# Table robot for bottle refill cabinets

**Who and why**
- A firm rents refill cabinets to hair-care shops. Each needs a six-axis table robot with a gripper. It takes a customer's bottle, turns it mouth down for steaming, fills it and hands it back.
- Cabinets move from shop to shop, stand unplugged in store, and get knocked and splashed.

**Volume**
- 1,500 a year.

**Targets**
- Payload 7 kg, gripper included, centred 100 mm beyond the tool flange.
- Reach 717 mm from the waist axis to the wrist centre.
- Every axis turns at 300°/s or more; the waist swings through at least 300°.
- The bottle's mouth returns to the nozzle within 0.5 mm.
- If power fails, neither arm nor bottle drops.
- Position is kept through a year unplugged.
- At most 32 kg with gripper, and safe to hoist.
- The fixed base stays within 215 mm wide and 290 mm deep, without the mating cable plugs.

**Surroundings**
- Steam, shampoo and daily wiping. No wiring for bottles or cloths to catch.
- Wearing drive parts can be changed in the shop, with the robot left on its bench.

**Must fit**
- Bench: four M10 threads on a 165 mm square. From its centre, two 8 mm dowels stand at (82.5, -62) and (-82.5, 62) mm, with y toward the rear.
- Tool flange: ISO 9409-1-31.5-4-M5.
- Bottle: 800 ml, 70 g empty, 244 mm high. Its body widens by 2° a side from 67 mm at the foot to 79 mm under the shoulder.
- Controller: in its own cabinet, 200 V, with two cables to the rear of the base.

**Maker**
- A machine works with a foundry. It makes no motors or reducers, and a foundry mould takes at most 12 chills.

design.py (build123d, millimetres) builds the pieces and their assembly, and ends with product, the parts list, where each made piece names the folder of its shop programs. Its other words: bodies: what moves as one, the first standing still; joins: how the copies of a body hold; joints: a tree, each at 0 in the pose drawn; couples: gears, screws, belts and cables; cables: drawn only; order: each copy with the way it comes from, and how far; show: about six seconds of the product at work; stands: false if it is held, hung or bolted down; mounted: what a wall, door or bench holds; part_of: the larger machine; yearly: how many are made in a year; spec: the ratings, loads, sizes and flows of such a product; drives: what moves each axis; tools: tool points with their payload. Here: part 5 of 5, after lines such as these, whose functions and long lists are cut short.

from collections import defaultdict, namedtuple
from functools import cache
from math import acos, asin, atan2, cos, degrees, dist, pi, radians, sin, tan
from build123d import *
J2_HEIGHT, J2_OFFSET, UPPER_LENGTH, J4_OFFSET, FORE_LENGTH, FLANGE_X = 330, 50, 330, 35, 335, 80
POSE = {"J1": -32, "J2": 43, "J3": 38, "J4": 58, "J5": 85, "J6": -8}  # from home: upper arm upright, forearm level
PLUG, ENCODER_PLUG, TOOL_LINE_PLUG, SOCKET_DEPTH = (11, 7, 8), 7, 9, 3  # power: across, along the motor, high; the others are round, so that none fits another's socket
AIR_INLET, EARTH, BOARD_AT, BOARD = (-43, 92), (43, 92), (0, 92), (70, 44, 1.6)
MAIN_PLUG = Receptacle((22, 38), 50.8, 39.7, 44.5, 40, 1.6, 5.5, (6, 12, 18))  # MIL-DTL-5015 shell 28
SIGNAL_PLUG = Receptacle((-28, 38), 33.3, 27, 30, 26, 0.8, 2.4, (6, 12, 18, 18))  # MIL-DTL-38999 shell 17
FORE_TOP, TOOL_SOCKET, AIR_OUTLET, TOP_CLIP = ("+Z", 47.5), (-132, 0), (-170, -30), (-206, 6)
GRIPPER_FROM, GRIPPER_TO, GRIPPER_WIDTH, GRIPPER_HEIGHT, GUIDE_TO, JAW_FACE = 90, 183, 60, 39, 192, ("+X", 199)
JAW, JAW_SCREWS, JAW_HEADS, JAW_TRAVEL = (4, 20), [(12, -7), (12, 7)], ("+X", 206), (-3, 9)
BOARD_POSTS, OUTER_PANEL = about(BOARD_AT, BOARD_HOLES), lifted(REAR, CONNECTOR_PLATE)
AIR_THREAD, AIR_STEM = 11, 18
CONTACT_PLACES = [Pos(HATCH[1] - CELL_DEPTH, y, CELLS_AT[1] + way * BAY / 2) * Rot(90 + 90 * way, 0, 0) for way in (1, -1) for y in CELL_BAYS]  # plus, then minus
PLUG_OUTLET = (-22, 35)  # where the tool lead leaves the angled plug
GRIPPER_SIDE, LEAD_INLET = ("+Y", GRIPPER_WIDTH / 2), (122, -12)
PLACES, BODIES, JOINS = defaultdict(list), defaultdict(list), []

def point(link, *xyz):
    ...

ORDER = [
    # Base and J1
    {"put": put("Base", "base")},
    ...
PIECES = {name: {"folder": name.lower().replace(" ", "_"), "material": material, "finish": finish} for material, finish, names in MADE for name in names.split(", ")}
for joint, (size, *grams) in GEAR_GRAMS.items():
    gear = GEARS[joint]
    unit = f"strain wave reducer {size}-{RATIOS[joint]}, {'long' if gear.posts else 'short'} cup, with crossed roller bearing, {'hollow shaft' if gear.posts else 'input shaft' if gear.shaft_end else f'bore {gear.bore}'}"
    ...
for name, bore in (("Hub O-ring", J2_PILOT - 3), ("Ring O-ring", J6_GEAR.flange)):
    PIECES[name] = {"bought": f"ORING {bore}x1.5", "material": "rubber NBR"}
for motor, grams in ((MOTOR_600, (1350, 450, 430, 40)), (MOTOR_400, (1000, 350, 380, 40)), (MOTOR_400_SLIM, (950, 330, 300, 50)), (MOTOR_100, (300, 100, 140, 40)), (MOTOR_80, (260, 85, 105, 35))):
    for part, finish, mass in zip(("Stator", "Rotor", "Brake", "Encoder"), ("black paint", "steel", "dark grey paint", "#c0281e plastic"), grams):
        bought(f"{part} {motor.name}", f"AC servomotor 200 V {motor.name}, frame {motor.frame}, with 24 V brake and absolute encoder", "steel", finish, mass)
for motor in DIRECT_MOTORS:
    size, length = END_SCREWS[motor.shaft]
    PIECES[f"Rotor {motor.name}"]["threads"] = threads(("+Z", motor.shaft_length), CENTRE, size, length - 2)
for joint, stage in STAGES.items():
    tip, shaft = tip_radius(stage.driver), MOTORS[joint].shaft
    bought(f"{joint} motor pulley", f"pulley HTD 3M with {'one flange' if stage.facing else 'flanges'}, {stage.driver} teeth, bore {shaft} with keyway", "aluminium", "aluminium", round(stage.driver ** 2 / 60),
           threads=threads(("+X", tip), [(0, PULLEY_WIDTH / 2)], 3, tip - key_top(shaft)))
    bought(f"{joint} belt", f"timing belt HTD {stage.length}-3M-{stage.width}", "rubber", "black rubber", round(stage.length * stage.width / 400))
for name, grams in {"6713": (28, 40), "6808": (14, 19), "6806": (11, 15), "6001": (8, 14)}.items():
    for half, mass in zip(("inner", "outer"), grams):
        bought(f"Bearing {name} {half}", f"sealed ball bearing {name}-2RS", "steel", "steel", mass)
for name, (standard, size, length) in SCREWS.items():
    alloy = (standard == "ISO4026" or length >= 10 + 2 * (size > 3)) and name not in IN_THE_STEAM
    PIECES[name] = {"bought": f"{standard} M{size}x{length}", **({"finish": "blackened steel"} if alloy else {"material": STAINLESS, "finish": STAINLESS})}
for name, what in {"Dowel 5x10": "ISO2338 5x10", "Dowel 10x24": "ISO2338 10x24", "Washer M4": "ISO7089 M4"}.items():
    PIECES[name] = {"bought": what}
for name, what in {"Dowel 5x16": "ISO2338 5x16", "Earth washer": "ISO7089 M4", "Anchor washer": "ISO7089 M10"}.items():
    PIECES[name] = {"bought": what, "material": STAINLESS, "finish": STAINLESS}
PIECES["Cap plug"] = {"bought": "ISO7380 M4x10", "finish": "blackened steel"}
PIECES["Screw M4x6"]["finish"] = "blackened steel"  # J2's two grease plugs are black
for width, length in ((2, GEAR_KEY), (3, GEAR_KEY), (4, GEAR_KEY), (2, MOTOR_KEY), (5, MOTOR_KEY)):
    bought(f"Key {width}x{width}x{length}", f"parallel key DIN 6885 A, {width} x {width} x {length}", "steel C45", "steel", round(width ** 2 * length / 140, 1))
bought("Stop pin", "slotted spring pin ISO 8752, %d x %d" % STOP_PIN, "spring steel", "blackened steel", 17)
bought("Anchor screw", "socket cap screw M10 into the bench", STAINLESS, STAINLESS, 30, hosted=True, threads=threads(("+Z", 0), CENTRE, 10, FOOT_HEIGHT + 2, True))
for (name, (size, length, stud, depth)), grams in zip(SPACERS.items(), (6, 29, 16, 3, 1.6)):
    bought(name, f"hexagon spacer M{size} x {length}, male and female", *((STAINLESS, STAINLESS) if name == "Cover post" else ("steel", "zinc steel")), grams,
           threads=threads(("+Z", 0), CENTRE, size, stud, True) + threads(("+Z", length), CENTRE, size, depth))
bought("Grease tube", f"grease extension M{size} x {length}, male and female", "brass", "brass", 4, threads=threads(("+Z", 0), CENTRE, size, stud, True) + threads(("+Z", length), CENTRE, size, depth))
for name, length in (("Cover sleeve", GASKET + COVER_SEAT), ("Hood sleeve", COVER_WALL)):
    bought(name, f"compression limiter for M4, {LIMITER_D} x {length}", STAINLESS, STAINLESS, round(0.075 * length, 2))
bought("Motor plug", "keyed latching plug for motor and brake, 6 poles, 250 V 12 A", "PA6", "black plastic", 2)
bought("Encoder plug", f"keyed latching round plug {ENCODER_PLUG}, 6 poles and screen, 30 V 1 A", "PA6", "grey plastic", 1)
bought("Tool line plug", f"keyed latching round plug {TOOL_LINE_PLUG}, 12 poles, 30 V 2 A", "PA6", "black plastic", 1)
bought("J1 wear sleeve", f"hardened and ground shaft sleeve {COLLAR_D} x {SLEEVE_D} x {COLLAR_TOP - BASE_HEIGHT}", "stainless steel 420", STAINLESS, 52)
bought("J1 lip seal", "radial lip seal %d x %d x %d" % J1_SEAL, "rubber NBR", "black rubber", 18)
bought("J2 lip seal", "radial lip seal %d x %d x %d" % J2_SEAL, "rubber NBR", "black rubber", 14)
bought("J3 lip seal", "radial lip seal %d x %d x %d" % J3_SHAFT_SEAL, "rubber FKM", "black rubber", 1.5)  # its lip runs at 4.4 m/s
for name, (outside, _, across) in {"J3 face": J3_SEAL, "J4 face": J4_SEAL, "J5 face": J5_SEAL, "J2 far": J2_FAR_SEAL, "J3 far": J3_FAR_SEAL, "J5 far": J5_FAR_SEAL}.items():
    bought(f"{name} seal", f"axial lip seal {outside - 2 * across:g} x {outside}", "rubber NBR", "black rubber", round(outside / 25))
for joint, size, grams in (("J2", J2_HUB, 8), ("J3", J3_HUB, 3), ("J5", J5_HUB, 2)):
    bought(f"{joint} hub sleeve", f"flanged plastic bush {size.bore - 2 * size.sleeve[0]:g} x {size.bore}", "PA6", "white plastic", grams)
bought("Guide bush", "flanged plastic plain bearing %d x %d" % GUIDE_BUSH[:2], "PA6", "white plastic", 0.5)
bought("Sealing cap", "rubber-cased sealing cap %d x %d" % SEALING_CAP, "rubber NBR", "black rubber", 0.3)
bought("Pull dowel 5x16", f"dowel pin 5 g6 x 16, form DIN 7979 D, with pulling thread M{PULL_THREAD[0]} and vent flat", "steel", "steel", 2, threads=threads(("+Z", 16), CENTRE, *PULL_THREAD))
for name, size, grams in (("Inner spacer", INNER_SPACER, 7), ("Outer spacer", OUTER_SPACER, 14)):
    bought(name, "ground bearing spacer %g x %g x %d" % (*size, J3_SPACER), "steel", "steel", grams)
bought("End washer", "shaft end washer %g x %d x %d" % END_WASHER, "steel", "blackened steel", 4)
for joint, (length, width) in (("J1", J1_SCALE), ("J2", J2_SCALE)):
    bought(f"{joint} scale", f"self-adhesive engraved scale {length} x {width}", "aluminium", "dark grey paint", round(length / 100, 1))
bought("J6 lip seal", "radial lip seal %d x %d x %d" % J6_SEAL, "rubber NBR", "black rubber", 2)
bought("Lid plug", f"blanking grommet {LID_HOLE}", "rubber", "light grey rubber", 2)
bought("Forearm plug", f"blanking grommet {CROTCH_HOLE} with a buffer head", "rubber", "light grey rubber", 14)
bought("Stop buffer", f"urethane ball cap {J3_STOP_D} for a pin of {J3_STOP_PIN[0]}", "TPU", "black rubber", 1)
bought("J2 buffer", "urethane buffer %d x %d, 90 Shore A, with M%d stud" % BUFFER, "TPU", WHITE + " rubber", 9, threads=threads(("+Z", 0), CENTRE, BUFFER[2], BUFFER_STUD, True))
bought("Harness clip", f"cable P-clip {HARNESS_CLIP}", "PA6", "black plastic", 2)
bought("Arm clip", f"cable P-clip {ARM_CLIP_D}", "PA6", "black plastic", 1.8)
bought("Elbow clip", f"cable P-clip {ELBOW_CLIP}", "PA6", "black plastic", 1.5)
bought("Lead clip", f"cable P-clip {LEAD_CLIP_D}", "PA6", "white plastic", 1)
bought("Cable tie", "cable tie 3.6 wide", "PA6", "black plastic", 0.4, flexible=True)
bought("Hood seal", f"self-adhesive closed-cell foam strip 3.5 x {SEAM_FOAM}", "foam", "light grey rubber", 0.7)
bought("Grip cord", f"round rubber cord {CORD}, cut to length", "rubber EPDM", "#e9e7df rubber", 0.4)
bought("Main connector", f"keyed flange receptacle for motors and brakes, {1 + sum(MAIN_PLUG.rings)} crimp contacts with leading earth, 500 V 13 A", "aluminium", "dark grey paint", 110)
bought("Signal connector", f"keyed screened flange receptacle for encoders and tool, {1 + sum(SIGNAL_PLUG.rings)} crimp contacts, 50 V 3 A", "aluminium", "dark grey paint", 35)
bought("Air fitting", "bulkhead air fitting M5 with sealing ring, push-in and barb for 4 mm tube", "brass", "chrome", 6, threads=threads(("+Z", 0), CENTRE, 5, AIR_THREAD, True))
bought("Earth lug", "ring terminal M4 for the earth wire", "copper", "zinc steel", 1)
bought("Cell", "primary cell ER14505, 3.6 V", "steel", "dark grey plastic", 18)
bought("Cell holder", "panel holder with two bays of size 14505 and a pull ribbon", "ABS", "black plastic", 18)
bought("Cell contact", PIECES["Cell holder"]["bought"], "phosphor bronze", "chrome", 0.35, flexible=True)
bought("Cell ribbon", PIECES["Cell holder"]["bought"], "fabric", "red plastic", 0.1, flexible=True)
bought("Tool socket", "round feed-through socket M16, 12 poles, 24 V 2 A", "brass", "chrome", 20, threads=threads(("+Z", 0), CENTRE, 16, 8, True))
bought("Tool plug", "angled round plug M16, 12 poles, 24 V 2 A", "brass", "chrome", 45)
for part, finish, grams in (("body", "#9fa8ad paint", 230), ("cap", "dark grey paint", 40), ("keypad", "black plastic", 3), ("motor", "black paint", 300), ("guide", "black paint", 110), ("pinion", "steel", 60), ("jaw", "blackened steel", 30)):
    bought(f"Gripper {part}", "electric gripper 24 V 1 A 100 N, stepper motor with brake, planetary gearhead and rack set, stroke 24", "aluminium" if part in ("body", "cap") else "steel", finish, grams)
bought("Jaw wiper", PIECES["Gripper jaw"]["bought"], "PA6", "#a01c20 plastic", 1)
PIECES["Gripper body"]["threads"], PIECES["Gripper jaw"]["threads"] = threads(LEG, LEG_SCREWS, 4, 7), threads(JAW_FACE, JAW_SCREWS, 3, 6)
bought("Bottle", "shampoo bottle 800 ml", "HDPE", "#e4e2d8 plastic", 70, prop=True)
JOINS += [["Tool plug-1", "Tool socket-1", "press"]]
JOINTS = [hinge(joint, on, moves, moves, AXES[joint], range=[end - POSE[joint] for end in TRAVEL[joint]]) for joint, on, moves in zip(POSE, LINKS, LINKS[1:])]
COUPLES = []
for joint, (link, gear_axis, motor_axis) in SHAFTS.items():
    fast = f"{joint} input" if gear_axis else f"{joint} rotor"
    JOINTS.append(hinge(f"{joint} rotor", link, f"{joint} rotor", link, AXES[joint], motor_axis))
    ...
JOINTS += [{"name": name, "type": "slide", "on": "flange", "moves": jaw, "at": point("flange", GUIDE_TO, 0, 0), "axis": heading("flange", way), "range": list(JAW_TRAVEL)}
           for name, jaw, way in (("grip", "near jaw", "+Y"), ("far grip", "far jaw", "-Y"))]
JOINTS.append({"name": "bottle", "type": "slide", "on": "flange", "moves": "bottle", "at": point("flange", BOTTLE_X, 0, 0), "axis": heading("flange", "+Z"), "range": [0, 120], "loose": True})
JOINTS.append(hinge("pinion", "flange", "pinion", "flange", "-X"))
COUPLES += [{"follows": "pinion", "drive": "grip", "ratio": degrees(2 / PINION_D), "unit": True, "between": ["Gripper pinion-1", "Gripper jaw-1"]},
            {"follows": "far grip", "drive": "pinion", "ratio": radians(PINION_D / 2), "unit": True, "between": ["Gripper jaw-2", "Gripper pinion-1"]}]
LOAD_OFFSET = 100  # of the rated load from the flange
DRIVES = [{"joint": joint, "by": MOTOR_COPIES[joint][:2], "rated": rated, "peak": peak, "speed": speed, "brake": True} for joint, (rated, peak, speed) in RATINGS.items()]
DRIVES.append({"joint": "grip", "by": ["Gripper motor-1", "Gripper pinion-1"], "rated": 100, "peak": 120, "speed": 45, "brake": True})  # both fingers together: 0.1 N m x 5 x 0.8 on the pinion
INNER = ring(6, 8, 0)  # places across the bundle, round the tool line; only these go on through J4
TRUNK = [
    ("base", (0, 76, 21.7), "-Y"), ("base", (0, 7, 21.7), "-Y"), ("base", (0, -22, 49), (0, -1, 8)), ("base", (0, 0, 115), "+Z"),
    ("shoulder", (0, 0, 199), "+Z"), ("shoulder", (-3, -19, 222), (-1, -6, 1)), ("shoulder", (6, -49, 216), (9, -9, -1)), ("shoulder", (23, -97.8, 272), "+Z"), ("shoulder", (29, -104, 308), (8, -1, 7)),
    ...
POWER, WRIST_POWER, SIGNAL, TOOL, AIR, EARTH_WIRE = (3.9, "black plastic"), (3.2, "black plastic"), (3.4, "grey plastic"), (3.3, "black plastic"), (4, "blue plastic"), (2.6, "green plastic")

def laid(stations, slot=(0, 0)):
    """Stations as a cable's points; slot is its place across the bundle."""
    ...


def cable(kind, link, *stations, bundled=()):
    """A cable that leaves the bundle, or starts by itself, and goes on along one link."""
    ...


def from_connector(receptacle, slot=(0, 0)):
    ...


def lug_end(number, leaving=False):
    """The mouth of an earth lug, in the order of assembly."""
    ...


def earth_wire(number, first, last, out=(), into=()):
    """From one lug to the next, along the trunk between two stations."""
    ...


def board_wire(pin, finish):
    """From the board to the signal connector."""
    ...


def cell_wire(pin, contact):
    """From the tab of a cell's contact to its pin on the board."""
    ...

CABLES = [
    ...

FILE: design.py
    cable(TOOL, "forearm", ((-160, 0, 2), "+X"), ((*TOOL_SOCKET, FORE_TOP[1] - 8 + SOCKET_DEPTH - PLUG[2]), "+Z"), bundled=from_connector(SIGNAL_PLUG) + laid(TRUNK)),
    cable(AIR, "forearm", ((-154, -14, 3), (3, -8, 1)), ((-158, -30, 10), (-7, -5, 6)), ((*AIR_OUTLET, FORE_TOP[1] - AIR_STEM), "+Z"),
          bundled=cable(AIR, "base", ((AIR_INLET[0], OUTER_PANEL[1] - AIR_STEM, AIR_INLET[1]), "-Y"), ((-30, 102, 61), (2, -1, -5)))["through"] + laid(TRUNK, INNER[5])),
    *[cell_wire(pin, contact.position) for pin, contact in enumerate(CONTACT_PLACES)],
    *[board_wire(pin, finish) for pin, finish in enumerate(("red plastic", "black plastic", "white plastic"))],  # back-up, return, voltage
    cable(EARTH_WIRE, "base", ((31, 113, 48), (1, 0, 1)), lug_end(6), bundled=from_connector(MAIN_PLUG)),
    cable(EARTH_WIRE, "base", ((0, 95, 25), "-Z"), lug_end(1), bundled=from_connector(MAIN_PLUG)),
    earth_wire(1, 0, 6),
    earth_wire(2, 7, 13, [((0, -91, 243), (6, -1, -1))], [((4, -82, 260), (0, 1, 5))]),
    earth_wire(3, 14, 19, [((5, -83, 285), (2, -1, 8))]),
    earth_wire(4, 21, 26, [((12, -32, 63), (-3, 10, 1))], [((-143, -57, -20), (9, 2, -1))]),
    # The wrapped lead from the angled plug to the gripper. Behind the forearm it makes a free loop, which pays out for J5 and for a whole turn of J6 each way.
    cable((6.5, "light grey plastic"), "forearm", ((TOOL_SOCKET[0] + PLUG_OUTLET[0], 0, FORE_TOP[1] + PLUG_OUTLET[1]), (-10, 0, -3)), ((-206, -6, 54), "-X"), ((-237, -37, 55), "-Y"),
          ((-209, -69, 45), (10, -3, -5)), ((-111, -71.3, 28.5), "+X"), ((-60, -73, -5), "-Z"), ((-100, -76, -38), "-X"), ((-150, -80, -5), "+Z"), ((-100, -84, 28), "+X"),
          ((-15, -73, 11), "+X"), ((26, -66, 28), (10, 6, 10)),
          ("wrist", (62, -40, -39), (10, 6, -4)), ("flange", (98, -18, -45), (10, 2, 3)), ("flange", (*LEAD_INLET, -GRIPPER_HEIGHT / 2 - 3), (3, 0, 10))),
]

SHOW = [((14, -21, -10, -19, -28, -15), 0.6), ((32, -17, -33, -58, -53, 8), 0.5), ((32, -17, -33, -58, -53, -172), 0.6), ((32, -17, -33, -58, -53, 8), 0.6), ((50, -15, -9, -94, -23, 27), 0.4),
        ((65, -3, 3, -114, -1, 16), 0.4), ((65, -32, 2, -120, -17, 42), 0.6), ((65, -32, 2, -120, -17, 42), 0.4), ((65, -14, 4, -116, -4, 24), 0.3), ((32, -22, 14, -58, -13, 8), 0.5),
        ((1, -18, 5, 0, -7, -10), 0.5), ((0, 0, 0, 0, 0, 0), 0.4)]

product = {
    "name": "Six-axis table robot with bottle gripper",
    "yearly": 1500,
    "part_of": "bottle filling cabinet",
    "pieces": PIECES,
    "bodies": dict(BODIES),
    "joins": JOINS,
    "joints": JOINTS,
    "couples": COUPLES,
    "drives": DRIVES,
    "tools": [{"on": "Tool flange-1", "at": point("flange", FLANGE_X + LOAD_OFFSET, 0, 0), "payload_kg": 7}],
    "cables": CABLES,
    "order": ORDER,
    "show": [*[{"move": dict(zip(POSE, angles)), "seconds": seconds} for angles, seconds in SHOW], *[{"move": {"grip": gap}, "seconds": 0.3} for gap in (JAW_TRAVEL[1], 0)]],
    "spec": {"grams": 26400, "volts": 200},
    "stands": False,
    "mounted": ["Base-1"],
}
